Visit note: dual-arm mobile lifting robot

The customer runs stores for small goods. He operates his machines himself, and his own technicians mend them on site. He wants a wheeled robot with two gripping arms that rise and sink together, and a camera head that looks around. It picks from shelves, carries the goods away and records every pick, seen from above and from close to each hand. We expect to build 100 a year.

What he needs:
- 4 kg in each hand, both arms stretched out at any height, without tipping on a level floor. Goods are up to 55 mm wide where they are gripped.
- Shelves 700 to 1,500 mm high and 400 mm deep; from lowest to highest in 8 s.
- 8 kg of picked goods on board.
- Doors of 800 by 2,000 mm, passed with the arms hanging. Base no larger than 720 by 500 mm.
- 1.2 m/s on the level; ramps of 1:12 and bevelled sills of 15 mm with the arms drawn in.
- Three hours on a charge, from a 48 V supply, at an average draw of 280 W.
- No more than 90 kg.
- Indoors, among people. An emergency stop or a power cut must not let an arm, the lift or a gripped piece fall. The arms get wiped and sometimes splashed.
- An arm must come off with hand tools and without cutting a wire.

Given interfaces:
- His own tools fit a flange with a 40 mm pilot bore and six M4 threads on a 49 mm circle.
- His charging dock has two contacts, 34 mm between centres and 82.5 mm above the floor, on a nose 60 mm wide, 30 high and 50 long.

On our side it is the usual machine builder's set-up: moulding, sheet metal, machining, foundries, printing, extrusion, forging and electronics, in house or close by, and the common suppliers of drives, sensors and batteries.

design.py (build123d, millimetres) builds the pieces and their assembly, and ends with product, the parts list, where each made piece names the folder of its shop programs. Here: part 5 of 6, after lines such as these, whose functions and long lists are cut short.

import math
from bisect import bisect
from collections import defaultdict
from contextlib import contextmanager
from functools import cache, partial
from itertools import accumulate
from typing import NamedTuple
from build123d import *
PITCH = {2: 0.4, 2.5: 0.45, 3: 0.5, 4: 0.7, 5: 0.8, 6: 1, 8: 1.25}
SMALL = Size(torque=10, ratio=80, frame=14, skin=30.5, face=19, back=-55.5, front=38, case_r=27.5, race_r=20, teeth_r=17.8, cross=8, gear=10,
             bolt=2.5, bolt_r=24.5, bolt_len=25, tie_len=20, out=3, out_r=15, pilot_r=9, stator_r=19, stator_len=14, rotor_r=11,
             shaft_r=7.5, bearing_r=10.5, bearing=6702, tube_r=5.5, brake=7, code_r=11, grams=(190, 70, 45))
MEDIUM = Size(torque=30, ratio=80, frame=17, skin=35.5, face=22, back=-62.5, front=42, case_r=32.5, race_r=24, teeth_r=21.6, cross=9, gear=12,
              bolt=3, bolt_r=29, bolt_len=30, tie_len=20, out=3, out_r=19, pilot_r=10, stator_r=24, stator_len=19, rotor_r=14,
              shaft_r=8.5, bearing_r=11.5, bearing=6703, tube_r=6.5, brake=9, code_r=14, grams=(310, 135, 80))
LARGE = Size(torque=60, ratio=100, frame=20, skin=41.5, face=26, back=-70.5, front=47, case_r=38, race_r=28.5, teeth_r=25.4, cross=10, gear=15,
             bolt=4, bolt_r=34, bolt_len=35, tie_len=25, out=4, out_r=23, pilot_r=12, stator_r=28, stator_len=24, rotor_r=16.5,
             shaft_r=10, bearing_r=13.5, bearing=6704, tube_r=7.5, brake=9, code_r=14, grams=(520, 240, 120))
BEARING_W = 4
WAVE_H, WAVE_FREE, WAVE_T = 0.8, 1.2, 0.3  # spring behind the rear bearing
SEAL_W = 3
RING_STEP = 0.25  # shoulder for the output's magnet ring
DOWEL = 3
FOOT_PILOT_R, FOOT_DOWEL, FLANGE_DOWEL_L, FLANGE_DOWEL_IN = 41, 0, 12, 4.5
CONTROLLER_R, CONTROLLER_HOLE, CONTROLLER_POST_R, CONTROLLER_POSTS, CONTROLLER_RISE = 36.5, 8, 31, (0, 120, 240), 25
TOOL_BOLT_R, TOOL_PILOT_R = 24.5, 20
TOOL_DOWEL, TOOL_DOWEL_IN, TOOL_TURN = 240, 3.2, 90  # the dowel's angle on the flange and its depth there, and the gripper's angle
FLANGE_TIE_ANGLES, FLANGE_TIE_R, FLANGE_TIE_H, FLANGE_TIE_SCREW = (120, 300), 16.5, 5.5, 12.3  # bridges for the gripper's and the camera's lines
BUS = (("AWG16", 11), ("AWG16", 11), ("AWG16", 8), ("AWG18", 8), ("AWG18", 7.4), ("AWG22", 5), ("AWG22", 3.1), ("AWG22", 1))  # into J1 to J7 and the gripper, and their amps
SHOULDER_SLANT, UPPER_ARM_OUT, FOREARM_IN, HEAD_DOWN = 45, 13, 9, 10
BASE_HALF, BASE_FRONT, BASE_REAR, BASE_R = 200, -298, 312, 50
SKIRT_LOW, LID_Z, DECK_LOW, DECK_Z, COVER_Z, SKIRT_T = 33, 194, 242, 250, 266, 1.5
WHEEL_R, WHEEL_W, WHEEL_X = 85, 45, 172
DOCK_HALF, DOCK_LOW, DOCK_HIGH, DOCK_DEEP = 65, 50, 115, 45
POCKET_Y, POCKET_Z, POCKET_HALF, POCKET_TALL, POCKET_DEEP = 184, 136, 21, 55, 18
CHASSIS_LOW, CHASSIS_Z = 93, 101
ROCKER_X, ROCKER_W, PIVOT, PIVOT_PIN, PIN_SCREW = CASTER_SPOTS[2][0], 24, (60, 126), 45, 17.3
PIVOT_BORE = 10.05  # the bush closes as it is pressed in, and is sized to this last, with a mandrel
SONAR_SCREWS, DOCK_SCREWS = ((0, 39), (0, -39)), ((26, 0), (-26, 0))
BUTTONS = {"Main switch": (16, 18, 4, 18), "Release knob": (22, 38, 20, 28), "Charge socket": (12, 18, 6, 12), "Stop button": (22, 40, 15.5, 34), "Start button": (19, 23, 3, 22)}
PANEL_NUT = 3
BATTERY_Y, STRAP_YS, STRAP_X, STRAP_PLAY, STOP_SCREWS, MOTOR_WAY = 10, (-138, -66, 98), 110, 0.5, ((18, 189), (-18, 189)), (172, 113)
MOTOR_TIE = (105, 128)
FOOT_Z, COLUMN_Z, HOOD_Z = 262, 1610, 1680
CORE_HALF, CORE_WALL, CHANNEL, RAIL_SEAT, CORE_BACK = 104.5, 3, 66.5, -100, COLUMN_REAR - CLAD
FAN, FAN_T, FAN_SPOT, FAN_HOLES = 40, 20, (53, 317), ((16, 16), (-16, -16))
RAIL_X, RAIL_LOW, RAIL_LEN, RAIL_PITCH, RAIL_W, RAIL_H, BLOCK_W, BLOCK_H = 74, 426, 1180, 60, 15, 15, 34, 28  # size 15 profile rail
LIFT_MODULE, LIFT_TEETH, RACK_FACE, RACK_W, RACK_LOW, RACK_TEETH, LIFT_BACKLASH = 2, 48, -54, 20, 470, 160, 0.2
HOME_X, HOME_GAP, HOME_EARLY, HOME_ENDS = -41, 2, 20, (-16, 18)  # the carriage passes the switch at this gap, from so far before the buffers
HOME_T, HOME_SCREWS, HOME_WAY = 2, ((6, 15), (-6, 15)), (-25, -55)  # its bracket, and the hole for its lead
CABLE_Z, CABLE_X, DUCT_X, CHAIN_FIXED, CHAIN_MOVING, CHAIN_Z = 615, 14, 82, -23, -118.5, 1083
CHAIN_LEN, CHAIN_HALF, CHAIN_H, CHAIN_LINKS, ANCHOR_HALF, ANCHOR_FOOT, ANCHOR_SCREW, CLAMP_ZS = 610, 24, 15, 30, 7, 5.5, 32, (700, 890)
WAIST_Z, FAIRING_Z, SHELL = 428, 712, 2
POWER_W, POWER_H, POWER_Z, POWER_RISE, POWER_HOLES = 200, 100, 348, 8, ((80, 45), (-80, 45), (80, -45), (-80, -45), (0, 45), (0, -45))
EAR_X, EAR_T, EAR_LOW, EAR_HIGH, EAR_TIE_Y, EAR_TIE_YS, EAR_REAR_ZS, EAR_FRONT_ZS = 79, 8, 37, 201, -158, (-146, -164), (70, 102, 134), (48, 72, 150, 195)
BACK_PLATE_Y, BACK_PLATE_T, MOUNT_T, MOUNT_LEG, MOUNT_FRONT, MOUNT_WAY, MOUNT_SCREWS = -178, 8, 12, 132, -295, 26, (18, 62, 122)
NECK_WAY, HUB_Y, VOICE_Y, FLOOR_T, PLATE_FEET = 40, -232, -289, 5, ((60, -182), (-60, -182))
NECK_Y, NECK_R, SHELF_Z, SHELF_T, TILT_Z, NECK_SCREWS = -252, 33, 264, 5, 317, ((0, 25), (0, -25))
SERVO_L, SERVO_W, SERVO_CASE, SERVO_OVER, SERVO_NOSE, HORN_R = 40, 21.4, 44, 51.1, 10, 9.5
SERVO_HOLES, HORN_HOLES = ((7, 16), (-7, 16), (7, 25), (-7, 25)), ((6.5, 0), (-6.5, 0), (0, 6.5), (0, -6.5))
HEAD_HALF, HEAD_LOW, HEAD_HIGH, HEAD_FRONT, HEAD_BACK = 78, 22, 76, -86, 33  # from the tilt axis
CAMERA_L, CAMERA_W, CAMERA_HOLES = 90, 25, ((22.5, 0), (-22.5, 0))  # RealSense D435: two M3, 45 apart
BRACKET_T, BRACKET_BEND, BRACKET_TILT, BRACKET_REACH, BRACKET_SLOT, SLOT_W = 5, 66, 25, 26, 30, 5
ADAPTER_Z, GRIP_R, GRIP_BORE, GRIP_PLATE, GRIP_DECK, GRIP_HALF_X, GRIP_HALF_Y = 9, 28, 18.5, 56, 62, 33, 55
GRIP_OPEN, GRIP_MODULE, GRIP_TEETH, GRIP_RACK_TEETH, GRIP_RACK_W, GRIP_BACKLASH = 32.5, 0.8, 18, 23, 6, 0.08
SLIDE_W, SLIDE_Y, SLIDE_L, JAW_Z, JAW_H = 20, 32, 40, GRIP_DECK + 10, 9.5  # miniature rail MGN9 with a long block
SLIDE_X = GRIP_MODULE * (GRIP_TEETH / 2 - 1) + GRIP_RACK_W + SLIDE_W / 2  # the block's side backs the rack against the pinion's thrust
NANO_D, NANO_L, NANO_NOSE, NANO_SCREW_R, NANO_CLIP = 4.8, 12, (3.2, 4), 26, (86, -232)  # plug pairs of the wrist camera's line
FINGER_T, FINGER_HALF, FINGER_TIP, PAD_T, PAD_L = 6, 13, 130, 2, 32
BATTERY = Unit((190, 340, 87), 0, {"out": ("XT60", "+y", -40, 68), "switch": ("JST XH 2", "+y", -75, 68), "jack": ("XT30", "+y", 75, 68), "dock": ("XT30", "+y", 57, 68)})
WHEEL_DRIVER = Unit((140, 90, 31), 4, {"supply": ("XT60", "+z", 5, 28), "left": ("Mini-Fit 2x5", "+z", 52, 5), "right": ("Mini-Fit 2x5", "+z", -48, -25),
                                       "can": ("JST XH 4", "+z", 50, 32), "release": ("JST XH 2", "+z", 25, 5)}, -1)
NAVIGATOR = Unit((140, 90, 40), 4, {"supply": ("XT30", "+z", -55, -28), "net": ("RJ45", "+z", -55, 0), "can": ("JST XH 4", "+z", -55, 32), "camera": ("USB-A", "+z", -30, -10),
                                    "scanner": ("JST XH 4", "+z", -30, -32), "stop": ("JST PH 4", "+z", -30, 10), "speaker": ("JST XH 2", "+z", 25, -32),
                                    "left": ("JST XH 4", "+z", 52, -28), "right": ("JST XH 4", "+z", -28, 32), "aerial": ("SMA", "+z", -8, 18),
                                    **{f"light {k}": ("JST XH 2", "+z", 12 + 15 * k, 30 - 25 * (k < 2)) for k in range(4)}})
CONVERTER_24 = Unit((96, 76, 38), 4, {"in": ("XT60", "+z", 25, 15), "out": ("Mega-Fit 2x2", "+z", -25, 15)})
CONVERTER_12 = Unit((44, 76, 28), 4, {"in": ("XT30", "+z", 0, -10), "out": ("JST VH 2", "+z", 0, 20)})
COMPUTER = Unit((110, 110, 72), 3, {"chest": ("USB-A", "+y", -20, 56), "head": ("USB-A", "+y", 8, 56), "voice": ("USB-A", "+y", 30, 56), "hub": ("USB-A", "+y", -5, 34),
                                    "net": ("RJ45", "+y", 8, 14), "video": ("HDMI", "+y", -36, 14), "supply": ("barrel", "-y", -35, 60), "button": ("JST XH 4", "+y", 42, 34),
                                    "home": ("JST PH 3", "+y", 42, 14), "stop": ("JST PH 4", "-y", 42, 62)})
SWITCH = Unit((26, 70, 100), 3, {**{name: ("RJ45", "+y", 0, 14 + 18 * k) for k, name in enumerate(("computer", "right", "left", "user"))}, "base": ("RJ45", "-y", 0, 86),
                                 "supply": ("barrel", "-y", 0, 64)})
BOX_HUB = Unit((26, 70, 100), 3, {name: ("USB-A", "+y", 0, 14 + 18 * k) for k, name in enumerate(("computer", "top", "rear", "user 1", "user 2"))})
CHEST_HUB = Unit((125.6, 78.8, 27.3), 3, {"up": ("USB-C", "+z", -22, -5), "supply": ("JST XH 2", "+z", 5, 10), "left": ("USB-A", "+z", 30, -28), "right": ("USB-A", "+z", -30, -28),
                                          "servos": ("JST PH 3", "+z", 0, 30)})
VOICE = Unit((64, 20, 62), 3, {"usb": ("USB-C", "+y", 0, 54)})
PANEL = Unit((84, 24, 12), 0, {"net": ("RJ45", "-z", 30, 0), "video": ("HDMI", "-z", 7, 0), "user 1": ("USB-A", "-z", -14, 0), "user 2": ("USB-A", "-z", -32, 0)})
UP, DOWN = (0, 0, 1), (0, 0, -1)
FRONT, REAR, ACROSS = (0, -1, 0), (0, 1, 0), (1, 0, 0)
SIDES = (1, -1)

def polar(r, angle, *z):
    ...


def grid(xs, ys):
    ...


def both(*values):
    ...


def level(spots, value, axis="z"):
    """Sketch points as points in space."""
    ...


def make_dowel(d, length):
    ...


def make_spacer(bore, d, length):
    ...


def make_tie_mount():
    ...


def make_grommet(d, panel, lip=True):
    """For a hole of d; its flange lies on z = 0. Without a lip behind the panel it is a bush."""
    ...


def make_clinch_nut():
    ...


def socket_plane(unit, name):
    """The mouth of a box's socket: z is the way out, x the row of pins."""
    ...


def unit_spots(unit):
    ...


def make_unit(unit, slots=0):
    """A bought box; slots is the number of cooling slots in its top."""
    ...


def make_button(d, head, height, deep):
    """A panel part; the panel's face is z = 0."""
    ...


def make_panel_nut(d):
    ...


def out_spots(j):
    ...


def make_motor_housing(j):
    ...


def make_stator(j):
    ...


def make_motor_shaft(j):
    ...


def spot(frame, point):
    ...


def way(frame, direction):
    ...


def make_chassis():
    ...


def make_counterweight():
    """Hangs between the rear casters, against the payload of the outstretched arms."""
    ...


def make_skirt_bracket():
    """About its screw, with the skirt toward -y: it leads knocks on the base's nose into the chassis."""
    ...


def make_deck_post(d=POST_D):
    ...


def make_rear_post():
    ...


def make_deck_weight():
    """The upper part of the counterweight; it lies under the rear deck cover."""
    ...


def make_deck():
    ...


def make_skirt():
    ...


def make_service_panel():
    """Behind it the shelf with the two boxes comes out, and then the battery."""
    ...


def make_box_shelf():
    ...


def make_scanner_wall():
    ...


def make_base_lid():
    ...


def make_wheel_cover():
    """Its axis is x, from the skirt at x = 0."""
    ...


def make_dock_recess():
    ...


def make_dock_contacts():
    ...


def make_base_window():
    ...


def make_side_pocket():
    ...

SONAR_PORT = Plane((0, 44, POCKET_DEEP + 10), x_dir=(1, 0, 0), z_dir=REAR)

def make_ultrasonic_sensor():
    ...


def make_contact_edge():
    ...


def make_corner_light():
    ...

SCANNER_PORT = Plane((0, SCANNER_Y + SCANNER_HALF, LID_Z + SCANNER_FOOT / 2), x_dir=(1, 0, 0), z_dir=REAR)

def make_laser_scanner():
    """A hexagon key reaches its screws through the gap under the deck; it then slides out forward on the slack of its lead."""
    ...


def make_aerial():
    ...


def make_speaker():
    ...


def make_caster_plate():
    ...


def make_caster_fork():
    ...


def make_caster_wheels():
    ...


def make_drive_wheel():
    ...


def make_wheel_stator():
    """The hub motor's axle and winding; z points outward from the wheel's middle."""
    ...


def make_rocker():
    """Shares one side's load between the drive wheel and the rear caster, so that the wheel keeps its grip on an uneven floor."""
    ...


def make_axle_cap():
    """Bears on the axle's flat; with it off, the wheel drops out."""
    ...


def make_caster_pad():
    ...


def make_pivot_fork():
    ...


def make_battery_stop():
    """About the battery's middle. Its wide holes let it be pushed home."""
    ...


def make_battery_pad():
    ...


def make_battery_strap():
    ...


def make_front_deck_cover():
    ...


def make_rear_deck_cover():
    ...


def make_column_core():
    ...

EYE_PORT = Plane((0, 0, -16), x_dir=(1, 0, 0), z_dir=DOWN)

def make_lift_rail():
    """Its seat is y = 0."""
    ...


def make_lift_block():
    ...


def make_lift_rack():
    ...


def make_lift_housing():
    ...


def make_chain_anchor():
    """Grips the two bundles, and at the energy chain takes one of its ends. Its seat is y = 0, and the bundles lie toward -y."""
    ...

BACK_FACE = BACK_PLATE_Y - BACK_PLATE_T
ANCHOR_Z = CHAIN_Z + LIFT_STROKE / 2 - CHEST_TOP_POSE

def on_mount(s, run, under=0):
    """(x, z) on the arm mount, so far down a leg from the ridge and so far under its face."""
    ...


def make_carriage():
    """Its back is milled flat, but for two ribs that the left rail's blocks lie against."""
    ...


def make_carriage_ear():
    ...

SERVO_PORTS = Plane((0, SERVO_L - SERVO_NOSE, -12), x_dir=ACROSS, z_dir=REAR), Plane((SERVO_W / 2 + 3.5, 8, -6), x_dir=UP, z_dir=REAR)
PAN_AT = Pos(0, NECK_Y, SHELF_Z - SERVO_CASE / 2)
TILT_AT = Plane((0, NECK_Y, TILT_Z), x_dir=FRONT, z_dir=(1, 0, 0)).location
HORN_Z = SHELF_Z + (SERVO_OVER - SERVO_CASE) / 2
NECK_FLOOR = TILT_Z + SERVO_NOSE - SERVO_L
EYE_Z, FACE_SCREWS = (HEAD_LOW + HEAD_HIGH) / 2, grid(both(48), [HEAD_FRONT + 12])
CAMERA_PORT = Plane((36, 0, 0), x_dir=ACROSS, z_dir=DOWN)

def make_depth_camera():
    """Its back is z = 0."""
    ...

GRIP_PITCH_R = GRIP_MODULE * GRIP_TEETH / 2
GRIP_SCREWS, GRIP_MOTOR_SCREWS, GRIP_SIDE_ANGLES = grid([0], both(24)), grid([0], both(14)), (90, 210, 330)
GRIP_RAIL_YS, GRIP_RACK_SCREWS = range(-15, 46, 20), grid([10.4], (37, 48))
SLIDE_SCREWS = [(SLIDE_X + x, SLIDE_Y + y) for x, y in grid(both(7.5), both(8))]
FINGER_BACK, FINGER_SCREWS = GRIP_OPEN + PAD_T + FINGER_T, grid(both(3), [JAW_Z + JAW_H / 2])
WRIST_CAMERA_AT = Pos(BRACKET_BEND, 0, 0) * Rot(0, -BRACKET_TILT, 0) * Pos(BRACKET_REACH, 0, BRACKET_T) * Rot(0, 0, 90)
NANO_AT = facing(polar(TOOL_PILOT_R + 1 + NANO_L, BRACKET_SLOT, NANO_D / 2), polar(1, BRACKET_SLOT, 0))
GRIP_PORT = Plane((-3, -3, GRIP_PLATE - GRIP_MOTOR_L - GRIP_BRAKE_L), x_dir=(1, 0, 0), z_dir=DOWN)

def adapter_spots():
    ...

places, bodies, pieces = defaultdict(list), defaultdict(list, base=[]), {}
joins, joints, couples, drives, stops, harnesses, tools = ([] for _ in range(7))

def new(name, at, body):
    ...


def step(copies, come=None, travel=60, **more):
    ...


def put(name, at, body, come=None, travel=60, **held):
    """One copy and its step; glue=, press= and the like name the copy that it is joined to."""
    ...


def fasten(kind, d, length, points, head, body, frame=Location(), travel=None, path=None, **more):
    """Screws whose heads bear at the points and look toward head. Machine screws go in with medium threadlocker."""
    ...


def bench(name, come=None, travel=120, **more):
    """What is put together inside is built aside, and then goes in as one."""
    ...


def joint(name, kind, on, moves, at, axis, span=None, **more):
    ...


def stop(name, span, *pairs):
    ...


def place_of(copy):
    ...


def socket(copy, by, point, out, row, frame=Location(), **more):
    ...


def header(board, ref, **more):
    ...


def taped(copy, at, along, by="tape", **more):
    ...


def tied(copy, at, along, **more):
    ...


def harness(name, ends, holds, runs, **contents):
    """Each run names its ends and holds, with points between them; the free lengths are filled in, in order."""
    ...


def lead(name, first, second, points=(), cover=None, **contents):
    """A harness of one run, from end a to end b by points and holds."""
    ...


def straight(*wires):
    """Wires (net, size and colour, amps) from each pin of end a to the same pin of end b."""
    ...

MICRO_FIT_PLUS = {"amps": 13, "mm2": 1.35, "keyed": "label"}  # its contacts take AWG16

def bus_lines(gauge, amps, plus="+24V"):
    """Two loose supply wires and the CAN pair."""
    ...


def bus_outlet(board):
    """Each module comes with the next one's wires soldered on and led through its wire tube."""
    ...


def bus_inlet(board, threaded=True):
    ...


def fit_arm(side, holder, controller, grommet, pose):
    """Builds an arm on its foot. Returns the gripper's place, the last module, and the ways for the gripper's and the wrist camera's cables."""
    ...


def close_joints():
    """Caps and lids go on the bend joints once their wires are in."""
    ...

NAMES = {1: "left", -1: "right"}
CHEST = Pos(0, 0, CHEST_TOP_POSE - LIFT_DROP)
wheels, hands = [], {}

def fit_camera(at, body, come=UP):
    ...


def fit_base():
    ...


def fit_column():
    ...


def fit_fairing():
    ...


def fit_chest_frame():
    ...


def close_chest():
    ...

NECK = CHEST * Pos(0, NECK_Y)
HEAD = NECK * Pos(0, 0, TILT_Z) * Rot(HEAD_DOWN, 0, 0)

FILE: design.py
def fit_head():
    put("Neck base", NECK, "neck", UP)
    fasten("Cap", 2, 8, level(HORN_HOLES, HORN_Z + 5), UP, "neck", NECK)
    step([new("Servo case", CHEST * TILT_AT, "neck"), new("Servo horns", CHEST * TILT_AT * Rot(0, 0, HEAD_DOWN), "head")], UP)
    for s in SIDES:
        fasten("Cap", 2, 8, level(SERVO_HOLES[2:], s * (SERVO_CASE / 2 + 3)), (0, 0, s), "neck", CHEST * TILT_AT)
    put("Neck cover", NECK, "neck", UP)
    fasten("Tapping", 2.9, 9.5, level(NECK_SCREWS, NECK_FLOOR + 1.5), UP, "neck", NECK)
    put("Head shell", HEAD, "head", way(HEAD, UP))
    for s in SIDES:
        fasten("Cap", 2, 8, level(HORN_HOLES, s * (SERVO_OVER / 2 + 5), "x"), (s, 0, 0), "head", HEAD)
    with bench("face", way(HEAD, FRONT)):
        face = put("Head face", HEAD, "head")
        fit_camera(HEAD * Plane((0, HEAD_FRONT + CAMERA_W + 2, EYE_Z), x_dir=ACROSS, z_dir=FRONT).location, "head")
        put("Head window", HEAD, "head", way(HEAD, FRONT), glue=face)
    fasten("Tapping", 2.9, 9.5, level(FACE_SCREWS, HEAD_LOW), DOWN, "head", HEAD)
    joint("head pan", "hinge", "chest", "neck", (CHEST * PAN_AT).position, UP, both(-80))
    joint("head tilt", "hinge", "neck", "head", HEAD.position, ACROSS, (-60 - HEAD_DOWN, 60 - HEAD_DOWN))
    drives.extend({"joint": name, "by": [f"Servo case-{k}", f"Servo horns-{k}"], "rated": 2, "peak": 2.5, "speed": 18} for k, name in enumerate(("head pan", "head tilt"), 1))


def fit_gripper(side, at):
    body, gear, ahead, behind, span = f"{side} tool", f"{side} gripper pinion", way(at, UP), way(at, DOWN), (-GRIP_OPEN, 0)
    fingers, racks, blocks, pads = {f"{side} gripper": at, f"{side} second finger": at * Rot(0, 0, 180)}, [], [], []
    with bench(f"{side} wrist camera", ahead):
        put("Camera bracket", at, body)
        fit_camera(at * WRIST_CAMERA_AT, body)
    put("Camera socket", at * NANO_AT, body, ahead)
    with bench(f"{side} gripper adapter", ahead, 60):
        adapter = put("Gripper adapter", at, body)
        put("Flange dowel", at * Pos(*polar(TOOL_BOLT_R, TOOL_DOWEL - TOOL_TURN, -TOOL_DOWEL_IN)), body, behind, press=adapter)
    fasten("Sunk", 4, 16, level(adapter_spots(), ADAPTER_Z), UP, body, at)
    fasten("Set", 3, 4, [polar(NANO_SCREW_R, BRACKET_SLOT, NANO_D + 4)], UP, body, at)
    put("Camera plug", at * NANO_AT, body, way(at * NANO_AT, UP), 6)
    with bench(f"{side} gripper", ahead):
        plate = put("Gripper plate", at, body)
        step(motor := [new("Gripper motor", at, body), new("Gripper shaft", at, gear)], behind)
        fasten("Sunk", 3, 10, level(GRIP_MOTOR_SCREWS, GRIP_DECK), UP, body, at)
        put("Gripper body", at, body, behind)
        fasten("Sunk", 4, 12, level(GRIP_SCREWS, GRIP_DECK), UP, body, at)
        pinion = put("Gripper pinion", at * Pos(0, 0, JAW_Z - GRIP_RACK_W - 0.5), gear, ahead, glue=motor[1])
        for name, half in fingers.items():
            step([new("Finger rail", half, body), runner := new("Finger block", half, name)], ahead)
            for ys, more in ((GRIP_RAIL_YS[:2], {}), (GRIP_RAIL_YS[2:], {"aside": {runner: way(half, (0, -GRIP_OPEN, 0))}})):
                fasten("Cap", 3, 8, level(grid([SLIDE_X], ys), GRIP_DECK + 3), UP, body, half, **more)
            with bench(name + " jaw", ahead):
                put("Jaw", half, name)
                racks.append(put("Finger rack", half, name, behind))
                fasten("Cap", 2, 14, level(GRIP_RACK_SCREWS, JAW_Z + JAW_H), UP, name, half)
            # the rack's back is pushed against the block; the mesh is then set by the rail, whose screws are tightened last
            fasten("Cap", 3, 12, level(SLIDE_SCREWS, JAW_Z + JAW_H), UP, name, half)
            finger = put("Finger", half, name, ahead)
            fasten("Sunk", 2.5, 12, level(FINGER_SCREWS, FINGER_BACK - FINGER_T, "y"), FRONT, name, half)
            pads.append(put("Finger pad", half, name, way(half, FRONT), 30, glue=finger))
            blocks.append(runner)
            joint(name, "slide", body, name, spot(half, (SLIDE_X, SLIDE_Y, GRIP_DECK + 3)), way(half, REAR), span)
    for a in GRIP_SIDE_ANGLES:
        fasten("Sunk", 3, 14, [polar(GRIP_R - 0.25, a, ADAPTER_Z + 5)], polar(1, a, 0), body, at)
    joint(gear, "hinge", body, gear, spot(at, (0, 0, GRIP_PLATE)), ahead)
    for name, runner in zip(fingers, blocks):
        stop(name, span, pads, [runner, plate])
    first, second = fingers
    couples.extend([{"follows": gear, "drive": first, "ratio": math.degrees(1 / GRIP_PITCH_R), "between": [pinion, racks[0]]},
                    {"follows": second, "drive": gear, "ratio": math.radians(GRIP_PITCH_R), "between": [racks[1], pinion]}])
    drives.append({"joint": first, "by": motor, "rated": 260, "peak": 300, "speed": 41, "brake": True})  # the two fingers share it
    tools.append({"on": plate, "at": spot(at, (0, 0, FINGER_TIP - PAD_L / 2)), "payload_kg": 4})


def fit_robot():
    fit_base()
    fit_column()
    fit_chest_frame()
    for k, s in enumerate(SIDES, 1):
        pose = (0, s * (UPPER_ARM_OUT - SHOULDER_SLANT - 90), 0, -s * (UPPER_ARM_OUT + FOREARM_IN), 0, 0, 90 - 90 * s)
        hands[s] = fit_arm(NAMES[s], f"Arm foot-{k}", f"Arm controller-{k}", f"Board grommet-{k}", pose)
        fit_gripper(NAMES[s], hands[s][0])
    fit_head()
    close_joints()
    close_chest()
    fit_fairing()

# ---------------------------------------------------------------- wiring
# Rail        Source                                      Amps  Wire       Feeds
# +48V        battery: main switch and 25 A fuse          19    AWG12      power board J1
# +48V_DRIVE  20 A fuse, then relays K1 and K2 in series  16    AWG12      arm converter (J2), wheel driver (J3)
# +48V_AUX    5 A fuse                                    2.5   AWG20      computer converter (J4), navigator (J5)
# +48V_STOP   1 A fuse                                    0.7   AWG22-26   stop loop: the relay coils, or else the wheels' brake release
# +24V        arm converter, limited to 25 A              25    2 x AWG14  power board J6
# +24V_LEFT   15 A fuse                                   11    AWG14      left arm (J7), through the column's chain
# +24V_RIGHT  15 A fuse                                   14    AWG14      right arm and lift (J8), through the chain
# +12V        computer converter (J9), 10 A fuse          7     1 mm2      computer (J10), network switch (J11)
# +12V_LOW    3 A fuse                                    2.2   AWG22, 24  chest hub and head servos (J12), fans (J15, J16)
# +24V_LIFT   12 A fuse on the right arm's controller     10    AWG16      lift
# +24V_ARM    12 A fuse on each arm controller            11    AWG16      J1 to J3
#             8 A fuses on the boards of J3 and J4        8     AWG18      J4 (6.3 A at its rating), J5 (7.4 A: the whole wrist and gripper at theirs)
#             5 A fuses on the boards of J5 to J7         5     AWG22      J6, J7 and the gripper
# The controllers share these amps among the joints. 48 V runs on XT plugs, 24 V on Mega-Fit and Micro-Fit, 12 V on JST: VH 3 in, VH 2 out, and XH 2 behind the 3 A fuse.
# The stop loop runs in two channels through both stop buttons (J13, J14), the release knob (J17) and the contact edge (J18) to the coils of K1 and K2.
# If it opens, wheels, lift and arms lose power, the brakes close, and the computers run on. Computer (J19) and navigator (J20) read the loop and the relays, and each can drop them.
# The relays hold themselves, so only a fresh press of the start button (J21) closes them again, and only if the mirror contacts of both show them open.
# The start button's second contact and its light hang on the computer.
# The knob turns the loop over from the relays to the wheels' brake release: no drive runs with it on, and either stop button or the main switch still closes the brakes.
# Each joint's motor and brake hang on its driver board by their own leads; its two encoders, optical at the motor and magnetic at the output, are chips on that board.
# The boards of an arm, and last its gripper, hang on one bus from the arm's controller; the lift's hangs on the right arm's.
# The hub motors, with their encoders and brakes, hang on the wheel driver, and all sensors and lights of the base on the navigator.
USB, NET = {"kind": "USB 3 robot cable", "d": 3.2, "amps": 0.9}, {"kind": "slim Cat6 robot cable", "d": 3.8}
THIN_USB = {"kind": "slim USB 3 cable", "d": 2.6, "amps": 0.6}
NECK_USB = {**USB, "d": 2.8, "amps": 0.6}
# net, pin as on USB-A, colour, amps
USB_CORES = [["+5V", "1", "red", 0.6], ["GND", "4", "black", 0.6], ["DRAIN", "7", "grey", 0.01], ["D-", "2", "white", 0.02], ["D+", "3", "green", 0.02],
             ["SSRX-", "5", "blue", 0.02], ["SSRX+", "6", "yellow", 0.02], ["SSTX-", "8", "violet", 0.02], ["SSTX+", "9", "orange", 0.02]]
STRAP_TOP = CHASSIS_Z + BATTERY.size[2] + STRAP_PLAY + SKIRT_T


def plug(copy, kind, mouth, **more):
    return socket(copy, kind, mouth.origin, mouth.z_dir, mouth.x_dir, place_of(copy), **more)


def port(name, unit, which, **more):
    return plug(name + "-1", unit.sockets[which][0], socket_plane(unit, which), keyed="label", **more)


def tail(copy, point, out, row=ACROSS, by="lead", pitch=2.5):
    return socket(copy, by, point, out, row, place_of(copy), pitch=pitch)


def terminals(copy, row=0):
    return tail(copy, (0, row, -BUTTONS[copy[:-2]][3]), DOWN, pitch=4)


def power(number, **more):
    return header("Power board-1", f"J{number}", keyed="label and length", **more)


def pair(net, gauge, amps, a="a", b="b"):
    return [["GND", f"{a}.1", f"{b}.1", gauge + " black", amps], [net, f"{a}.2", f"{b}.2", gauge + " red", amps]]


def signals(*nets, gauge="AWG26", amps=0.2):
    return straight(*((net, f"{gauge} {colour}", amps) for net, colour in zip(nets, ("black", "red", "yellow", "green"))))


def ready(cable, a="a", b="b"):
    return [{**cable, "from": a, "to": b}]


def on_strap(k, x, high):
    return taped(f"Battery strap-{k + 1}", (x, STRAP_YS[k], STRAP_TOP + high), REAR)


def over_battery(x, high=2):
    """From the nose, through the lid's opening and over the straps, so that the battery slides out from under."""
    return [(x, -175, STRAP_TOP + 3), *(on_strap(k, x, high) for k in range(len(STRAP_YS)))]


def wire_base():
    battery, driver, navigator = partial(port, "Battery", BATTERY), partial(port, "Wheel driver", WHEEL_DRIVER), partial(port, "Navigator", NAVIGATOR)
    lay = partial(lead, after="@skirt")
    cores = [*((net, f"{colour} 1 mm2", 5) for net, colour in zip("UVW", ("yellow", "green", "blue"))),
             *((net, colour, 0.05) for net, colour in zip(("+5V", "GND", "A", "B", "Z"), ("red", "black", "white", "grey", "brown"))), ("BRAKE_A", "pink", 0.3), ("BRAKE_B", "violet", 0.3)]
    for k, s in enumerate(SIDES, 1):
        lay(f"{NAMES[s]} wheel", tail(f"Wheel stator-{k}", (0, 0, ROCKER_X - ROCKER_W / 2 - WHEEL_X), DOWN), driver(NAMES[s], fitted_in_place=True),
            [(s * 50, 62, 80), tied(f"Tie mount-{k}", spot(place_of(f"Tie mount-{k}"), (0, 0, 8.8)), (s, 0, 0)), (s * 150, MOTOR_TIE[1] - 6, 74), (s * MOTOR_WAY[0], MOTOR_WAY[1], 100),
             (s * 158, 120, 172), *([(100, 160, 218), (5, 228, 212)] if s > 0 else [(-128, 185, 208)])],
            cables=ready({"kind": "10x0.14 robot cable", "d": 6.4, "cores": [[net, str(n), str(n), colour, amps] for n, (net, colour, amps) in enumerate(cores, 1)]}))
        lay(f"{NAMES[s]} sonar", plug(f"Ultrasonic sensor-{k}", "JST PH 4", SONAR_PORT), navigator(NAMES[s]),
            [(s * 150, 195, 208)] + [(-20, 262, 196), (36, 274, 192)] * (s < 0), wires=signals("GND", "+5V", "RX", "TX"), cover="sleeve")
    for k, points in enumerate(([(-120, -225, 180), *over_battery(-32, 1.5)], [(120, -225, 180), *over_battery(32, 1.5)], [(-150, 256, 234), (90, 262, 232)], [(150, 256, 225)])):
        lay(f"light {k + 1}", tail(f"Corner light-{k + 1}", (BASE_R, -6, 0), (-1, 0, 0), REAR, pitch=1.5), navigator(f"light {k}", fitted_in_place=True), points, wires=signals("GND", "LIGHT"))
    lay("main switch", terminals("Main switch-1"), battery("switch"), [(120, 150, 205), (-20, 180, 200), (-70, 215, 192)], wires=signals("ON_A", "ON_B"))
    lay("charge socket", terminals("Charge socket-1"), battery("jack"), [(72, 250, 212), (75, 212, 180)], wires=pair("CHARGE", "AWG16 silicone", 10))
    lay("dock", tail("Dock contacts-1", (0, 0, DOCK_DEEP), UP, pitch=12), battery("dock"), [(12, -232, 97), (22, -200, 130), *over_battery(8, 2.5), (40, 175, 205), (57, 205, 192)], wires=pair("CHARGE", "AWG16 silicone", 10))
    lay("wheel commands", navigator("can"), driver("can"), [(0, 277, 186)], wires=signals("GND", "+5V", "CANH", "CANL"), cover="twisted")
    lay("base camera", plug("Depth camera-1", "USB-C", CAMERA_PORT), navigator("camera"), [(30, -205, 150), *over_battery(20)], cables=ready(USB))
    lay = partial(lead, after="@base lid")
    lay("scanner", plug("Laser scanner-1", "JST PH 4", SCANNER_PORT), navigator("scanner"),
        [*level(((-24, -216), (-72, -160), (-60, -135), (-32, -188)), LID_Z + 6), *over_battery(-8)], wires=signals("GND", "+12V", "RX", "TX"), cover="sleeve")
    lay("speaker", tail("Speaker-1", (0, 0, 14), UP), navigator("speaker"), [on_strap(2, 80, 1.5)], wires=signals("SOUND_A", "SOUND_B"))
    lay("aerial", tail("Aerial-1", (0, 0, 0), DOWN), navigator("aerial", fitted_in_place=True), [(-160, -98, 174), (-120, -125, 178), (-82, -110, 193), on_strap(1, -75, 1), on_strap(2, -75, 1), (0, 200, 225)],
        cables=ready({"kind": "coax", "d": 1.8}), after="@skirt")
    lay, rise = partial(lead, after="@skirt"), lambda x: [(x, 63, DECK_Z + 25), (x, 63, DECK_Z - 5)]
    lay("battery", power(1, after="@hatch"), battery("out"), [*rise(-38), (-40, 120, 215), (-40, 205, 205)], wires=pair("+48V", "AWG12 silicone", 19))
    lay("wheel supply", power(3, after="@hatch"), driver("supply"), [*rise(22), (-15, 150, 228), (-62, 250, 215)], wires=pair("+48V_DRIVE", "AWG12 silicone", 6))
    lay("navigator supply", power(5, after="@hatch"), navigator("supply"), [*rise(40), (35, 150, 218)], wires=pair("+48V_AUX", "AWG20", 0.4))
    lay("base stop", power(14, after="@hatch"), terminals("Stop button-1"), [*rise(4), (0, 150, 212)], wires=signals("STOP_A", "FREE_A", "STOP_B", "FREE_B", gauge="AWG22", amps=0.7), cover="sleeve")
    harness("release knob", {"a": power(17, after="@hatch"), "b": terminals("Release knob-1"), "brakes": driver("release")}, {"fork": {"at": [40, 40, 215], "along": [0.7, -0.3, -0.6]}},
            [{"via": ["a", (34, 55, DECK_Z + 25), (32, 54, DECK_Z - 5), "fork"], "cover": "sleeve"}, ["fork", "b"], ["fork", (52, 100, 208), (-25, 222, 205), "brakes"]], after="@skirt",
            wires=[*signals("FREE_A", "RUN_A", "FREE_B", "RUN_B", gauge="AWG24", amps=0.7), ["RELEASE", "b.5", "brakes.2", "AWG24 blue", 0.6], ["GND", "a.5", "brakes.1", "AWG24 brown", 0.6]])
    lay("contact edge", tail("Contact edge-1", (0, BASE_FRONT, SKIRT_LOW + 6), REAR), power(18, fitted_in_place=True, after="@hatch"),
        [(-15, -262, 48), (-42, -236, 80), (-35, -215, 125), *over_battery(-20)[:3], (-26, 54, DECK_Z - 5), (-28, 55, DECK_Z + 25)],
        cables=ready({"kind": "4x0.14 cable", "d": 3.4, "cores": [[net, a[2:], b[2:], kind.split()[1], amps] for net, a, b, kind, amps in signals("RUN_A", "LOOP_A", "RUN_B", "LOOP_B")]}))
    lay("navigator stop", power(20, after="@hatch"), navigator("stop"), [(12, 72, DECK_Z + 25), (12, 72, DECK_Z - 5), (46, 150, 226), (42, 240, 212)],
        wires=signals("GND", "PERMIT_B", "LOOP_SHUT", "RELAYS_OPEN"), cover="sleeve")
    lay("base network", port("Network switch", SWITCH, "base", after="@hatch"), navigator("net"), [*rise(-16), (12, 150, 222), (18, 215, 226)], cables=ready(NET))


def wire_box():
    computer, switch, hub, panel = (partial(port, *unit) for unit in (("Computer", COMPUTER), ("Network switch", SWITCH), ("Box hub", BOX_HUB), ("User panel", PANEL)))
    lay = partial(lead, after="@hatch")
    doubled = straight(*((net, f"AWG14 silicone {colour}", 12.5) for net, colour in (("GND", "black"), ("+24V", "red")) for _ in range(2)))
    for k, name, unit, which, wires in ((2, "Arm", CONVERTER_24, "in", pair("+48V_DRIVE", "AWG12 silicone", 13)), (6, "Arm", CONVERTER_24, "out", doubled),
                                        (4, "Computer", CONVERTER_12, "in", pair("+48V_AUX", "AWG20", 2)), (9, "Computer", CONVERTER_12, "out", pair("+12V_IN", "AWG16", 7))):
        lay(f"{name.lower()} converter {which}", power(k), port(name + " converter", unit, which), wires=wires)
    lay("computer supply", power(10), computer("supply"), [(58, 45, 368)], wires=pair("+12V", "1 mm2", 5))
    lay("switch supply", power(11), switch("supply"), [(20, 70, 362), (-55, 75, 360)], wires=pair("+12V", "1 mm2", 0.3))
    for k, s in enumerate(SIDES, 1):
        lay(f"{NAMES[s]} fan", power(14 + k), tail(f"Fan-{k}", (FAN / 2, 0, FAN_T / 2), ACROSS, UP, pitch=1.5),
            [taped(f"{NAMES[s].title()} gusset-1", (s * (CORE_HALF - 2), 85, 305), REAR), (s * (CORE_HALF + 4), 122, 310)], wires=pair("+12V_LOW", "AWG24", 0.1), cover="sleeve")
    lay("computer network", computer("net"), switch("computer"), [(-55, 10, 575)], cables=ready(NET))
    lay("box hub", computer("hub"), hub("computer"), [(55, 12, 575)], cables=ready(USB))
    lay("box stop", power(13), terminals("Stop button-2"), [(-45, 90, 400), (-42, 85, 520), (-35, 65, 600)], wires=signals("+48V_STOP", "STOP_A", "+48V_STOP", "STOP_B", gauge="AWG22", amps=0.7), cover="sleeve")
    lay("start button", computer("button"), terminals("Start button-1", 4), [(30, 95, 470)], wires=signals("GND", "START", "LAMP+", "LAMP-"), cover="sleeve")
    lay("reset", power(21), terminals("Start button-1", -4), [(25, 100, 430)], wires=signals("ARMED", "STORE", "RESET"), cover="sleeve")
    lay("computer stop", power(19), computer("stop"), wires=signals("GND", "PERMIT_A", "LOOP_SHUT", "RELAYS_OPEN"))
    lay("user network", switch("user"), panel("net"), [(-55, 80, 540)], cables=ready(NET))
    lay("user video", computer("video"), panel("video"), [(36, 20, 585), (20, 60, 575), (5, 82, 520)], cables=ready({"kind": "slim HDMI cable", "d": 3.6}))
    for k in (1, 2):
        lay(f"user USB {k}", hub(f"user {k}"), panel(f"user {k}"), [(50, 90, 535)], cables=ready(USB))
    duct = lambda x, y: [(x, y, COLUMN_Z), (x, y, CABLE_Z + 90), (x, CORE_BACK - 3, CABLE_Z)]
    for k, name in enumerate(("top", "rear")):
        lead(name + " camera", plug(f"Column camera-{k + 1}", "USB-C", EYE_PORT), hub(name), [(40, -100, 1650 - 12 * k), (75, -70, 1645 - 6 * k), *duct(DUCT_X + 5 - 4 * k, -50)],
             cables=ready(USB), after="@hatch")
    lay("home switch", tail("Home switch-1", (0, 0, HOME_ENDS[1]), UP, pitch=1.5), computer("home"),
        [(*HOME_WAY, COLUMN_Z), (-55, -52, 1645), *duct(-DUCT_X - 3, -50)], wires=signals("GND", "+12V", "HOME"))


def wire_chain(s):
    """One of the two bundles from the control box to the chest. It comes in by the slot on one side, and feeds the arm on the other."""
    side, x, chest = NAMES[-s], s * CABLE_X, partial(spot, CHEST)
    board, computer, hub = f"Arm controller-{2 - (s < 0)}", partial(port, "Computer", COMPUTER), partial(port, "Chest hub", CHEST_HUB)
    below = {"feed": (power(7 + (s > 0)), [(s * 20, 76, 405), (s * 20, 76, 530)]), "switch": (port("Network switch", SWITCH, side), [])}
    above = {"arm": (header(board, "J1"), []), "net": (header(board, "J3"), [])}
    wires, cables = pair(f"+24V_{side.upper()}>+24V", "AWG14 PTFE flex", 14 if s > 0 else 11, "feed", "arm"), ready(NET, "switch", "net")
    if s > 0:
        ends = {"chest": (hub("up"), []), "head": (plug(f"Depth camera-{len(places['Depth camera'])}", "USB-C", CAMERA_PORT), head_camera_way())}
    else:
        ends = {"voice": (port("Voice module", VOICE, "usb"), [])}
        below["low"], above["hub"] = (power(12), [(0, 76, 405), (0, 76, 530)]), (hub("supply"), [])
        wires += pair("+12V_LOW", "AWG22 silicone", 2, "low", "hub")
    for name, end in ends.items():
        below["for " + name], above[name] = (computer(name), []), end
        cables += ready(NECK_USB if name == "head" else USB, "for " + name, name)
    holds = {"box": {"at": [x, 14, CABLE_Z - 20], "along": [0, -0.7, 0.7]},
             **{f"clamp {k}": {"by": f"Chain anchor-{k + 2}", "at": [x, CHAIN_FIXED, z], "along": UP} for k, z in enumerate(CLAMP_ZS, 1)},
             "fixed": {"by": "Chain anchor-1", "at": [x, CHAIN_FIXED, CHAIN_Z], "along": UP}, "moving": {"by": "Chain anchor-2", "at": chest((x, CHAIN_MOVING, ANCHOR_Z)), "along": UP},
             **{f"ear {k}": tied(f"Carriage ear-{1 + (s < 0)}", chest((s * (EAR_X - EAR_T / 2 - 4.5), y, 90)), FRONT) for k, y in enumerate(EAR_TIE_YS, 1)},
             "fork": {"at": chest((s * 38, -208, 84)), "along": [-s * 0.9, -0.4, 0], "body": "chest"}}
    runs = [[name, *points, "box"] for name, (_, points) in below.items()] + [
        {"via": ["box", (x, CORE_BACK - 2, CABLE_Z), "clamp 1", "clamp 2", "fixed"], "cover": "tape"},
        {"via": ["fixed", chest((x, CHAIN_MOVING, ANCHOR_Z + 80)), "moving"], "chain": True}, ["moving", chest((s * 40, -119, 106)), "ear 1", "ear 2", "fork"]]
    ends = {name: {**end, "after": "@hatch"} for name, (end, _) in below.items()} | {name: end for name, (end, _) in above.items()}
    harness(side + " arm and chest", ends, holds, runs + [["fork", *points, name] for name, (_, points) in above.items()], wires=wires, cables=cables, after="Energy chain-1")


def head_camera_way():
    x, z = on_mount(-1, NECK_WAY, MOUNT_T / 2)
    return [*(spot(CHEST, p) for p in ((x, BACK_FACE - 15, z), (-35, -235, 200), (0, NECK_Y - 17, 245), (5, NECK_Y - 15.5, 280), (5, NECK_Y - 15.5, TILT_Z))),
            *(spot(HEAD, p) for p in ((5, -8, 25), (22, 8, EYE_Z)))]


def wire_chest():
    chest, servo = partial(spot, CHEST), lambda k, n: plug(f"Servo case-{k}", "JST PH 3", SERVO_PORTS[n])
    bus, (x, z) = signals("GND", "+12V", "DATA", gauge="AWG26 silicone", amps=1), on_mount(1, NECK_WAY, MOUNT_T / 2)
    lead("lift bus", bus_inlet("Driver board 60-1", False), header("Arm controller-2", "J4", **MICRO_FIT_PLUS),
         [tied("Carriage ear-2", chest((EAR_T / 2 + 2.2 - EAR_X, EAR_TIE_Y, 49)), FRONT), chest((-55, -205, 55)), chest((-35, -228, 90))], **bus_lines("AWG16", 10, "+24V>+24V_LIFT"), after="@carriage")
    lead("pan servo", servo(1, 0), port("Chest hub", CHEST_HUB, "servos", after="@chest floor"), [chest((25, -205, 195)), chest((x, BACK_FACE - 15, z)), chest((0, -195, 100))], wires=bus, after="@chest frame")
    lead("tilt servo", servo(1, 1), servo(2, 1), [chest(p) for p in ((24, -230, 234), (32, -250, 230), (8, -275, 235), (-6, NECK_Y - 15, 280))], wires=bus, after="Servo case-2")


def nano_end(k, s, **more):
    """Where the cable leaves the plug (1) or the socket (-1) of a pair."""
    own, other = (f"Camera {half}-{k}" for half in ("plug", "socket")[::s])
    return socket(other, "push-pull 9", (0, 0, s * NANO_L), (0, 0, s), ACROSS, place_of(own), drawn=own, **more)


def coil(bridge, radii, *onward):
    """A spiral from J7's wire tube to its tie on a flange bridge, with a radius at each 60 degrees; then on by points (radius, angle, height)."""
    at = place_of(bridge)
    spiral = [(r, 60 * k, FLANGE_TIE_H + 1.2 + 0.3 * k) for k, r in enumerate(radii, -len(radii))]
    tie = tied(bridge, spot(at, (FLANGE_TIE_R, 0, FLANGE_TIE_H + 1.4)), way(at, REAR), after=bridge)
    return [*(spot(at, polar(*p)) for p in spiral), tie, *(spot(at, polar(*p)) for p in onward)]


def wire_hand(k, side, at, module, bus, camera):
    """Loose wires and pairs, each free to twist by itself. Two spirals, one inside the other, give them the length for J7's turns."""
    lead(side + " gripper", bus_outlet(module.board), plug(f"Gripper motor-{k}", "Micro-Fit 2x2", GRIP_PORT, fitted_in_place=True),
         [*bus, *coil(f"Flange bridge-{2 * k - 1}", (7, 11, 13, 13.5, 13.5, 16, 16.5), (11, 100, 9), (6, 170, 11))], **bus_lines(*BUS[-1], "+24V_ARM>+24V"), after=module.bridge)
    # the arm's length of the camera's line is made up and tested on the bench; it plugs in at the chest's floor and at the tool flange, and draws out whole
    singles = [[net, f"a.{pin}", f"b.{pin}", f"AWG{gauge} PTFE flex {colour}", amps] for gauge, (net, pin, colour, amps) in zip((24, 24, 30), USB_CORES)]
    pairs = [{"kind": "2x0.02 screened twisted pair robot cable", "d": 1.1, "from": "a", "to": "b", "cores": [[net, pin, pin, *rest] for net, pin, *rest in USB_CORES[n:n + 2]]} for n in (3, 5, 7)]
    lead(side + " wrist camera", nano_end(k + 2, 1, after="@chest floor"), nano_end(k, -1),
         [*camera, *coil(f"Flange bridge-{2 * k}", (5.5, 7, 8, 9.5, 10.5, 11, 12, 14, 15.5), (13, 60, 10), (10, 140, 15.5))], wires=singles, cables=pairs, after=f"Board grommet-{k}")
    lead(side + " camera lead", nano_end(k + 2, -1), port("Chest hub", CHEST_HUB, side), cables=ready(THIN_USB), after=f"Camera socket-{k + 2}")
    lead(side + " camera tail", nano_end(k, 1), plug(f"Depth camera-{k + 1}", "USB-C", CAMERA_PORT, exit=way(at * WRIST_CAMERA_AT, REAR)),
         cables=ready(THIN_USB), after=f"Camera plug-{k}")


def wire_robot():
    wire_base()
    wire_box()
    for k, s in enumerate(SIDES, 1):
        wire_chain(s)
        wire_hand(k, NAMES[s], *hands[s])
    wire_chest()

# ---------------------------------------------------------------- list of pieces
WHITE, BLACK, DARK, GREY, ORANGE = "white paint", "black paint", "#3c3b3d paint", "#9a9ca0 paint", "#ee4a1c paint"
AL, AL_SHEET, AL_PROFILE, STEEL, THIN_STEEL = "aluminium 6061-T6", "aluminium 5052-H32", "aluminium 6063-T6", "mild steel S235", "steel DC01"


def made(material, finish, *names):
    pieces.update({name: {"folder": name.lower().replace(" ", "_"), "material": material, "finish": finish} for name in names})


def bought(what, finish, parts, **more):
    """One bought article; parts gives the grams of each of its pieces."""
    pieces.update({name: {"bought": what, "finish": finish, "grams": round(grams, 1), **more} for name, grams in parts.items()})


def threads(name, d, points, along, length, male=False):
    pieces[name].setdefault("threads", []).extend({"male": male, "d": d, "pitch": PITCH[d], "from": list(p), "to": list(Vector(p) + Vector(along) * length)} for p in points)


def fine_thread(d, a, b, male):
    return {"male": male, "d": d, "pitch": 1, "from": [0, 0, a], "to": [0, 0, b]}


def list_arm_pieces():
    for j in (SMALL, MEDIUM, LARGE):
        n, (gear, motor, brake) = j.torque, j.grams
        made(AL, "aluminium", f"Motor housing {n}", f"Bearing plate {n}", f"Wire tube {n}", f"Roll flange {n}")
        made("steel C45", "steel", f"Motor shaft {n}")
        made("FR4", "green plastic", f"Driver board {n}")
        made("PA12", WHITE, f"Joint cap {n}", f"Ear lid {n}")
        made("PA12", "black plastic", f"Wire bridge {n}")
        made("silicone", "black rubber", f"Joint band {n}")
        made("silicone", "grey rubber", f"Cap gasket {n}")
        bought(f"strain wave reducer, hollow, size {j.frame}, {j.ratio}:1, with sealed crossed-roller output bearing and a pilot bore of {2 * j.centre_r:g} H6", "steel",
               {f"Output bearing outer {n}": 0.24 * gear, f"Output bearing inner {n}": 0.25 * gear, f"Circular spline {n}": 0.31 * gear, f"Flexspline {n}": 0.09 * gear, f"Wave generator {n}": 0.11 * gear})
        threads(f"Output bearing inner {n}", j.out, level(out_spots(j), 0), DOWN, j.cross)
        motor_name = f"frameless brushless motor {2 * j.stator_r} x {j.stator_len}, 24 V, {n / j.ratio / 0.8:.2f} N m at 3000 rpm"
        bought(motor_name, "copper", {f"Stator {n}": 0.8 * motor})
        bought(motor_name, "blackened steel", {f"Rotor {n}": 0.2 * motor})
        bought(f"spring-applied holding brake {2 * j.board_r:g} x {j.brake}, 24 V 4 W, {1.6 * n / j.ratio:.1f} N m", "blackened steel", {f"Brake {n}": 0.9 * brake, f"Brake disc {n}": 0.1 * brake})
        bought(f"reflective optical code disc on an aluminium hub, track {2 * j.code_r}, bore {2 * j.shaft_r:g}", "aluminium", {f"Motor encoder ring {n}": 3})
        bought(f"magnetic ring for an absolute encoder, bore {2 * (j.tube_r - RING_STEP):g}", "dark grey plastic", {f"Output encoder ring {n}": 1.5})
        bought(f"sealed ball bearing {j.bearing}-2RS, {2 * j.shaft_r:g} x {2 * j.bearing_r:g} x {BEARING_W}", "steel", {f"Motor bearing inner {n}": 1.6, f"Motor bearing outer {n}": 2.6})
        bought(f"wave spring washer for a bore of {2 * j.bearing_r:g}, {WAVE_T} thick", "steel", {f"Bearing spring {n}": 0.2}, material="spring steel", flexible=True)
        bought(f"radial shaft seal {2 * j.tube_r:g} x {2 * j.shaft_r:g} x {SEAL_W}", "black rubber", {f"Shaft seal {n}": 0.4}, material="rubber NBR")
        pieces[f"Grease seal {n}"] = {"bought": f"ORING {j.seal_d}x1", "material": "rubber NBR"}
    made("aluminium A356", WHITE, "Shoulder link", "Upper arm link", "Elbow link", "Forearm link", "Wrist link", "Hand link")
    made(AL, "aluminium", "Arm foot", "Tool flange")
    made("PA12", "black plastic", "Flange bridge")
    made("FR4", "green plastic", "Arm controller")
    bought("split grommet 3 x 8", "black rubber", {"Board grommet": 0.4}, material="rubber EPDM")
    bought("spacer 2.7 x 4.5 x 5", "brass", {"Board spacer": 0.4})
    pieces["Dowel"] = {"bought": "ISO2338 3x8"}
    pieces["Flange dowel"] = {"bought": f"ISO2338 {DOWEL}x{FLANGE_DOWEL_L}"}


def bought_unit(name, unit, what, finish, grams):
    bought(what, finish, {name: grams})
    threads(name, unit.screw, level(unit_spots(unit), 0), UP, 9)


def list_base_pieces():
    made(AL, "aluminium", "Chassis", "Deck post", "Rocker", "Pivot fork", "Caster pad")
    made(AL_SHEET, "aluminium", "Box shelf", "Battery stop")
    made(AL, DARK, "Deck")
    made(AL_SHEET, DARK, "Hatch")
    made(STEEL, BLACK, "Counterweight", "Deck weight", "Rear post")
    made(THIN_STEEL, WHITE, "Service panel")
    made(AL_SHEET, WHITE, "Skirt", "Skirt bracket", "Base lid")
    made(AL_SHEET, GREY, "Scanner wall")
    made(THIN_STEEL, "zinc steel", "Battery strap")
    made(AL_SHEET, ORANGE, "Tray wall", "Tray floor")
    made("steel C45", "zinc steel", "Axle cap")
    made("rubber NBR", "black rubber", "Battery pad")
    made("ABS", "white plastic", "Front deck cover", "Rear deck cover")
    made("PA12", WHITE, "Wheel cover", "Side pocket")
    made("PA12", BLACK, "Dock recess")
    made("acrylic", "#2a1416 plastic", "Base window", "Head window")
    castor = "twin-wheel swivel castor 75 mm with plate, 60 kg"
    bought(castor, "zinc steel", {"Caster plate": 130})
    bought(castor, "black plastic", {"Caster fork": 70, "Caster wheels": 150})
    hub = "brushless hub motor 170 mm with encoder, spring-applied brake and polyurethane tyre, 48 V 200 W, 8 N m"
    bought(hub, "steel", {"Wheel stator": 1500})
    bought(hub, "black plastic", {"Drive wheel": 1500})
    bought("plain bush 10 x 12 x 24, sintered bronze", "bronze", {"Pivot bush": 6})
    pieces["Pivot pin"] = {"bought": f"ISO2338 10x{PIVOT_PIN}"}
    bought("lithium iron phosphate battery 48 V 20 Ah, with management board, thermistor, 25 A fuse, switched output and two fused one-way charging inlets",
           "#23303f plastic", {"Battery": 9500})
    bought_unit("Wheel driver", WHEEL_DRIVER, "two-channel hub motor driver 48 V 2 x 15 A, with brake outputs and a separately fed brake release, CAN", "black plastic", 450)
    bought_unit("Navigator", NAVIGATOR, "navigation controller with inertial unit and radio, 48 V 15 W", "aluminium", 600)
    bought_unit("Arm converter", CONVERTER_24, "two-way DC-DC converter 48 V to 24 V, 25 A", "aluminium", 520)
    bought_unit("Computer converter", CONVERTER_12, "DC-DC converter 48 V to 12 V, 10 A", "aluminium", 180)
    bought("laser scanner 12 V 2 W", "#2a1416 plastic", {"Laser scanner": 170})
    bought("ultrasonic range sensor 5 V", "black plastic", {"Ultrasonic sensor": 30})
    threads("Ultrasonic sensor", 3, level(SONAR_SCREWS, POCKET_DEEP + SHELL), UP, 4.5)
    bought("two-pole charging contact block 60 V 15 A, with leads", "black plastic", {"Dock contacts": 60})
    threads("Dock contacts", 3, level(DOCK_SCREWS, DOCK_DEEP), DOWN, 7)
    bought("safety contact edge with two chains of break contacts, 60 V 0.5 A, self-adhesive, with lead", "black rubber", {"Contact edge": 110}, material="rubber EPDM")
    bought("LED strip in a silicone sleeve, self-adhesive, 12 V 0.5 W", "#e4ecf4 plastic", {"Corner light": 3})
    bought("loudspeaker 36 mm, 8 ohm 2 W", "black plastic", {"Speaker": 18})
    bought("WLAN aerial, self-adhesive, with lead", "dark grey plastic", {"Aerial": 20})
    bought("cable tie mount 19 x 19, self-adhesive", "black plastic", {"Tie mount": 1}, material="PA6")
    bought("oval grommet 110 x 30", "black rubber", {"Hatch grommet": 5}, material="rubber EPDM")
    bought("grommet 22 for a plate of 8", "black rubber", {"Chassis grommet": 1.2}, material="rubber EPDM")
    bought("cable bush 6", "black rubber", {"Lead bush": 0.1}, material="rubber EPDM")
    pieces["Clinch nut"] = {"bought": "CLINCH M4"}
    for name, what, finish in (("Main switch", "push button 16 mm, 60 V 2 A", "steel"), ("Start button", "push button 19 mm with blue 12 V light, two changeover contacts, 60 V 1 A", "steel"),
                               ("Release knob", "rotary switch 22 mm, two changeover contacts, break before make, 60 V 2 A", "black plastic"),
                               ("Charge socket", "two-pole panel socket 12 mm, 60 V 10 A", "steel"),
                               ("Stop button", "emergency stop button 22 mm, twist release, two break contacts, 60 V 3 A", "red plastic")):
        d, _, _, deep = BUTTONS[name]
        bought(what, finish, {name: d * 1.5}, threads=[fine_thread(d, 0, -deep, True)])
        bought(f"panel nut M{d}x1", "steel", {f"Panel nut M{d}": d / 5}, threads=[fine_thread(d, 0, -PANEL_NUT, False)])


def list_column_pieces():
    made(AL_PROFILE, BLACK, "Column core")
    made(AL_PROFILE, "#d9dadc paint", "Front strip")
    made(AL_SHEET, WHITE, "Side cladding", "Rear cladding")
    made(AL, "aluminium", "Column foot", "Column top", "Equipment plate", "Buffer post", "Lift housing")
    made(AL, BLACK, "Carriage", "Carriage ear")
    made(STEEL, "zinc steel", "Left gusset", "Right gusset")
    made("steel C45", "blackened steel", "Lift pinion")
    made("PA12", WHITE, "Column hood", "Nose", "Left cheek", "Right cheek", "Left lower cheek", "Right lower cheek")
    made("ABS", WHITE, "Lower rear fairing", "Upper rear fairing")
    made(AL_SHEET, "aluminium", "Fairing stay", "Home bracket")
    made("PA12", "black plastic", "Chain anchor")
    made("FR4", "green plastic", "Power board")
    bought(f"profile rail guide size 15, {RAIL_LEN} long, black, with two blocks", "blackened steel", {"Lift rail": 1710, "Lift block": 180})
    bought(f"gear rack module {LIFT_MODULE}, 20 x 20 x 1005, C45, drilled", "blackened steel", {"Lift rack": 2750}, material="steel C45")
    bought(f"energy chain 10 x 44, bend radius 48, {CHAIN_LINKS} links", "black plastic", {"Energy chain": 150}, material="PA6")
    bought("rubber buffer 20 x 20 with M6 stud", "black rubber", {"Buffer": 12}, material="rubber NR")
    threads("Buffer", 6, [(0, 0, 0)], DOWN, 6, male=True)
    bought("inductive proximity switch M8x1, 6 mm on any metal, 12 V, with lead", "steel", {"Home switch": 15}, threads=[fine_thread(8, *HOME_ENDS, True)])
    bought("panel nut M8x1", "steel", {"Panel nut M8": 1.6}, threads=[fine_thread(8, 0, -PANEL_NUT, False)])
    pieces["Strip dowel"] = {"bought": "ISO2338 4x20"}
    for name, what in (("Column grommet", "split grommet 22 for a plate of 3"), ("Top grommet", "split grommet 22 for a plate of 6"), ("Duct bush", "split cable bush 14")):
        bought(what, "black rubber", {name: 0.8}, material="rubber EPDM")
    bought("push rivet 4 x 9", "white plastic", {"Push rivet": 0.2}, material="PA6")
    bought("fan 40 x 40 x 20, 12 V 1.2 W, with lead", "black plastic", {"Fan": 26})
    bought_unit("Computer", COMPUTER, "computer 275 TOPS, 64 GB, with fan, 12 V 60 W", "#8d9094 paint", 900)
    bought_unit("Network switch", SWITCH, "Ethernet switch, five ports, 12 V 3 W", "dark grey paint", 220)
    bought_unit("Box hub", BOX_HUB, "USB 3.0 hub, four ports", "black plastic", 150)
    bought("USB camera 2 megapixels, 120 degrees, self-adhesive", "black plastic", {"Column camera": 18})
    bought("snap-in feed-through panel: RJ45, HDMI, two USB 3.0", "black plastic", {"User panel": 40}, material="ABS")

def list_chest_pieces():
    made(AL, "aluminium", "Back plate", "Arm mount", "Gripper adapter", "Jaw", "Finger")
    made(AL, BLACK, "Gripper body", "Gripper plate", "Chest floor")
    made(AL_SHEET, "aluminium", "Neck shelf", "Camera bracket")
    made("PA12", WHITE, "Chest back", "Chest front", "Head shell")
    made("PA12", BLACK, "Neck base", "Head face")
    made("PA12", GREY, "Neck cover")
    made("PA12", ORANGE, "Shoulder ring")
    made("steel C45", "blackened steel", "Gripper pinion", "Finger rack")
    made("rubber NBR", "black rubber", "Finger pad")
    bought("hexagon pillar M3 x 8, male-female", "brass", {"Short pillar": 1.6})
    bought("hexagon pillar M3 x 25, male-female", "brass", {"Long pillar": 5})
    for name, length in (("Short pillar", POWER_RISE), ("Long pillar", CONTROLLER_RISE)):
        threads(name, 3, [(0, 0, 0)], DOWN, 4.5, male=True)
        threads(name, 3, [(0, 0, length)], DOWN, 6)
    bought_unit("Chest hub", CHEST_HUB, "powered USB 3.0 hub with servo bus adapter, 12 V", "black plastic", 260)
    bought_unit("Voice module", VOICE, "voice module with microphones and loudspeaker, USB", "dark grey plastic", 90)
    bought("depth camera RealSense D435, USB", "aluminium", {"Depth camera": 72})
    threads("Depth camera", 3, level(CAMERA_HOLES, 0), UP, 3.5)
    bought("screened nano-circular push-pull connector for USB 3, nine contacts, 4.8 across, on its cable", "steel", {"Camera plug": 1, "Camera socket": 1})
    bought("cable clip 4.8, self-adhesive", "black plastic", {"Plug clip": 0.6}, material="PA6")
    servo = "serial bus servo 40 x 51.1 x 21.4, 12 V, 2 N m"
    bought(servo, "black plastic", {"Servo case": 58})
    bought(servo, "aluminium", {"Servo horns": 8})
    for s in SIDES:
        threads("Servo case", 2, level(SERVO_HOLES, s * SERVO_CASE / 2), (0, 0, -s), 6)
        threads("Servo horns", 2, level(HORN_HOLES, s * SERVO_OVER / 2), (0, 0, -s), 3.5)
    motor = "planetary servo gear motor 36 mm with spring-applied brake, driver and CAN terminator, 24 V 20 W, 2 N m at 55 rpm"
    bought(motor, "steel", {"Gripper motor": 190, "Gripper shaft": 6})
    threads("Gripper motor", 3, level(GRIP_MOTOR_SCREWS, GRIP_PLATE), DOWN, 6)
    bought("miniature rail guide size 9, 72 long, with one long block", "steel", {"Finger rail": 27, "Finger block": 26})
    threads("Finger block", 3, level(SLIDE_SCREWS, JAW_Z), DOWN, 3)
    threads("Lift block", 4, level(grid(both(13), both(13)), -BLOCK_H, "y"), REAR, 5)


def copies_of(name, piece):
    return [at * piece for at in places[name]]


def both_arms(**angles):
    """A move of the left arm, and its mirror image on the right."""
    return {f"{NAMES[s]} {name}": s * angle for s in SIDES for name, angle in angles.items()}


if __name__ == "__main__":
    list_arm_pieces()
    list_base_pieces()
    list_column_pieces()
    list_chest_pieces()
    fit_robot()
    wire_robot()
    assembly = Compound(children=[
        *copies_of("Chassis", make_chassis()),  # Chassis
        *copies_of("Deck post", make_deck_post()),  # Deck post
        *copies_of("Rear post", make_rear_post()),  # Rear post
        *copies_of("Counterweight", make_counterweight()),  # Counterweight
        *copies_of("Battery strap", make_battery_strap()),  # Battery strap
        *copies_of("Rocker", make_rocker()),  # Rocker
        *copies_of("Pivot bush", make_spacer(PIVOT_BORE, 12.04, ROCKER_W)),  # Pivot bush
        *copies_of("Caster pad", make_caster_pad()),  # Caster pad
        *copies_of("Pivot fork", make_pivot_fork()),  # Pivot fork
        *copies_of("Pivot pin", make_dowel(10, PIVOT_PIN)),  # Pivot pin
        *copies_of("Wheel stator", make_wheel_stator()),  # Wheel stator
        *copies_of("Drive wheel", make_drive_wheel()),  # Drive wheel
        *copies_of("Axle cap", make_axle_cap()),  # Axle cap
        *copies_of("Tie mount", make_tie_mount()),  # Tie mount
        *copies_of("Chassis grommet", make_grommet(22, CHASSIS_Z - CHASSIS_LOW)),  # Chassis grommet
        *copies_of("Battery stop", make_battery_stop()),  # Battery stop
        *copies_of("Battery pad", make_battery_pad()),  # Battery pad
        *copies_of("Battery", make_unit(BATTERY)),  # Battery
        *copies_of("Box shelf", make_box_shelf()),  # Box shelf
        *copies_of("Wheel driver", make_unit(WHEEL_DRIVER)),  # Wheel driver
        *copies_of("Navigator", make_unit(NAVIGATOR)),  # Navigator
        *copies_of("Caster plate", make_caster_plate()),  # Caster plate
        *copies_of("Caster fork", make_caster_fork()),  # Caster fork
        *copies_of("Caster wheels", make_caster_wheels()),  # Caster wheels
        *copies_of("Skirt", make_skirt()),  # Skirt
        *copies_of("Skirt bracket", make_skirt_bracket()),  # Skirt bracket
        *copies_of("Clinch nut", make_clinch_nut()),  # Clinch nut
        *copies_of("Lead bush", make_grommet(6, SKIRT_T, False)),  # Lead bush
        *copies_of("Wheel cover", make_wheel_cover()),  # Wheel cover
        *copies_of("Side pocket", make_side_pocket()),  # Side pocket
        *copies_of("Ultrasonic sensor", make_ultrasonic_sensor()),  # Ultrasonic sensor
        *copies_of("Dock recess", make_dock_recess()),  # Dock recess
        *copies_of("Dock contacts", make_dock_contacts()),  # Dock contacts
        *copies_of("Depth camera", make_depth_camera()),  # Depth camera
        *copies_of("Base window", make_base_window()),  # Base window
        *copies_of("Contact edge", make_contact_edge()),  # Contact edge
        *copies_of("Corner light", make_corner_light()),  # Corner light
        *copies_of("Main switch", make_button(*BUTTONS["Main switch"])),  # Main switch
        *copies_of("Panel nut M22", make_panel_nut(22)),  # Panel nut M22
        *copies_of("Panel nut M16", make_panel_nut(16)),  # Panel nut M16
        *copies_of("Release knob", make_button(*BUTTONS["Release knob"])),  # Release knob
        *copies_of("Charge socket", make_button(*BUTTONS["Charge socket"])),  # Charge socket
        *copies_of("Panel nut M12", make_panel_nut(12)),  # Panel nut M12
        *copies_of("Service panel", make_service_panel()),  # Service panel
        *copies_of("Stop button", make_button(*BUTTONS["Stop button"])),  # Stop button
        *copies_of("Base lid", make_base_lid()),  # Base lid
        *copies_of("Scanner wall", make_scanner_wall()),  # Scanner wall
        *copies_of("Speaker", make_speaker()),  # Speaker
        *copies_of("Laser scanner", make_laser_scanner()),  # Laser scanner
        *copies_of("Aerial", make_aerial()),  # Aerial
        *copies_of("Deck", make_deck()),  # Deck
        *copies_of("Deck weight", make_deck_weight()),  # Deck weight
        *copies_of("Front deck cover", make_front_deck_cover()),  # Front deck cover
        *copies_of("Rear deck cover", make_rear_deck_cover()),  # Rear deck cover
        *copies_of("Column core", make_column_core()),  # Column core
        *copies_of("Lift rail", make_lift_rail()),  # Lift rail
        *copies_of("Lift rack", make_lift_rack()),  # Lift rack
        *copies_of("Chain anchor", make_chain_anchor()),  # Chain anchor
        *copies_of("Lift block", make_lift_block()),  # Lift block
        *copies_of("Carriage", make_carriage()),  # Carriage
        *copies_of("Carriage ear", make_carriage_ear()),  # Carriage ear
        *copies_of("Lift housing", make_lift_housing()),  # Lift housing
        *copies_of("Motor housing 60", make_motor_housing(LARGE)),  # Motor housing 60
        *copies_of("Stator 60", make_stator(LARGE)),  # Stator 60
        *copies_of("Motor shaft 60", make_motor_shaft(LARGE)),  # Motor shaft 60
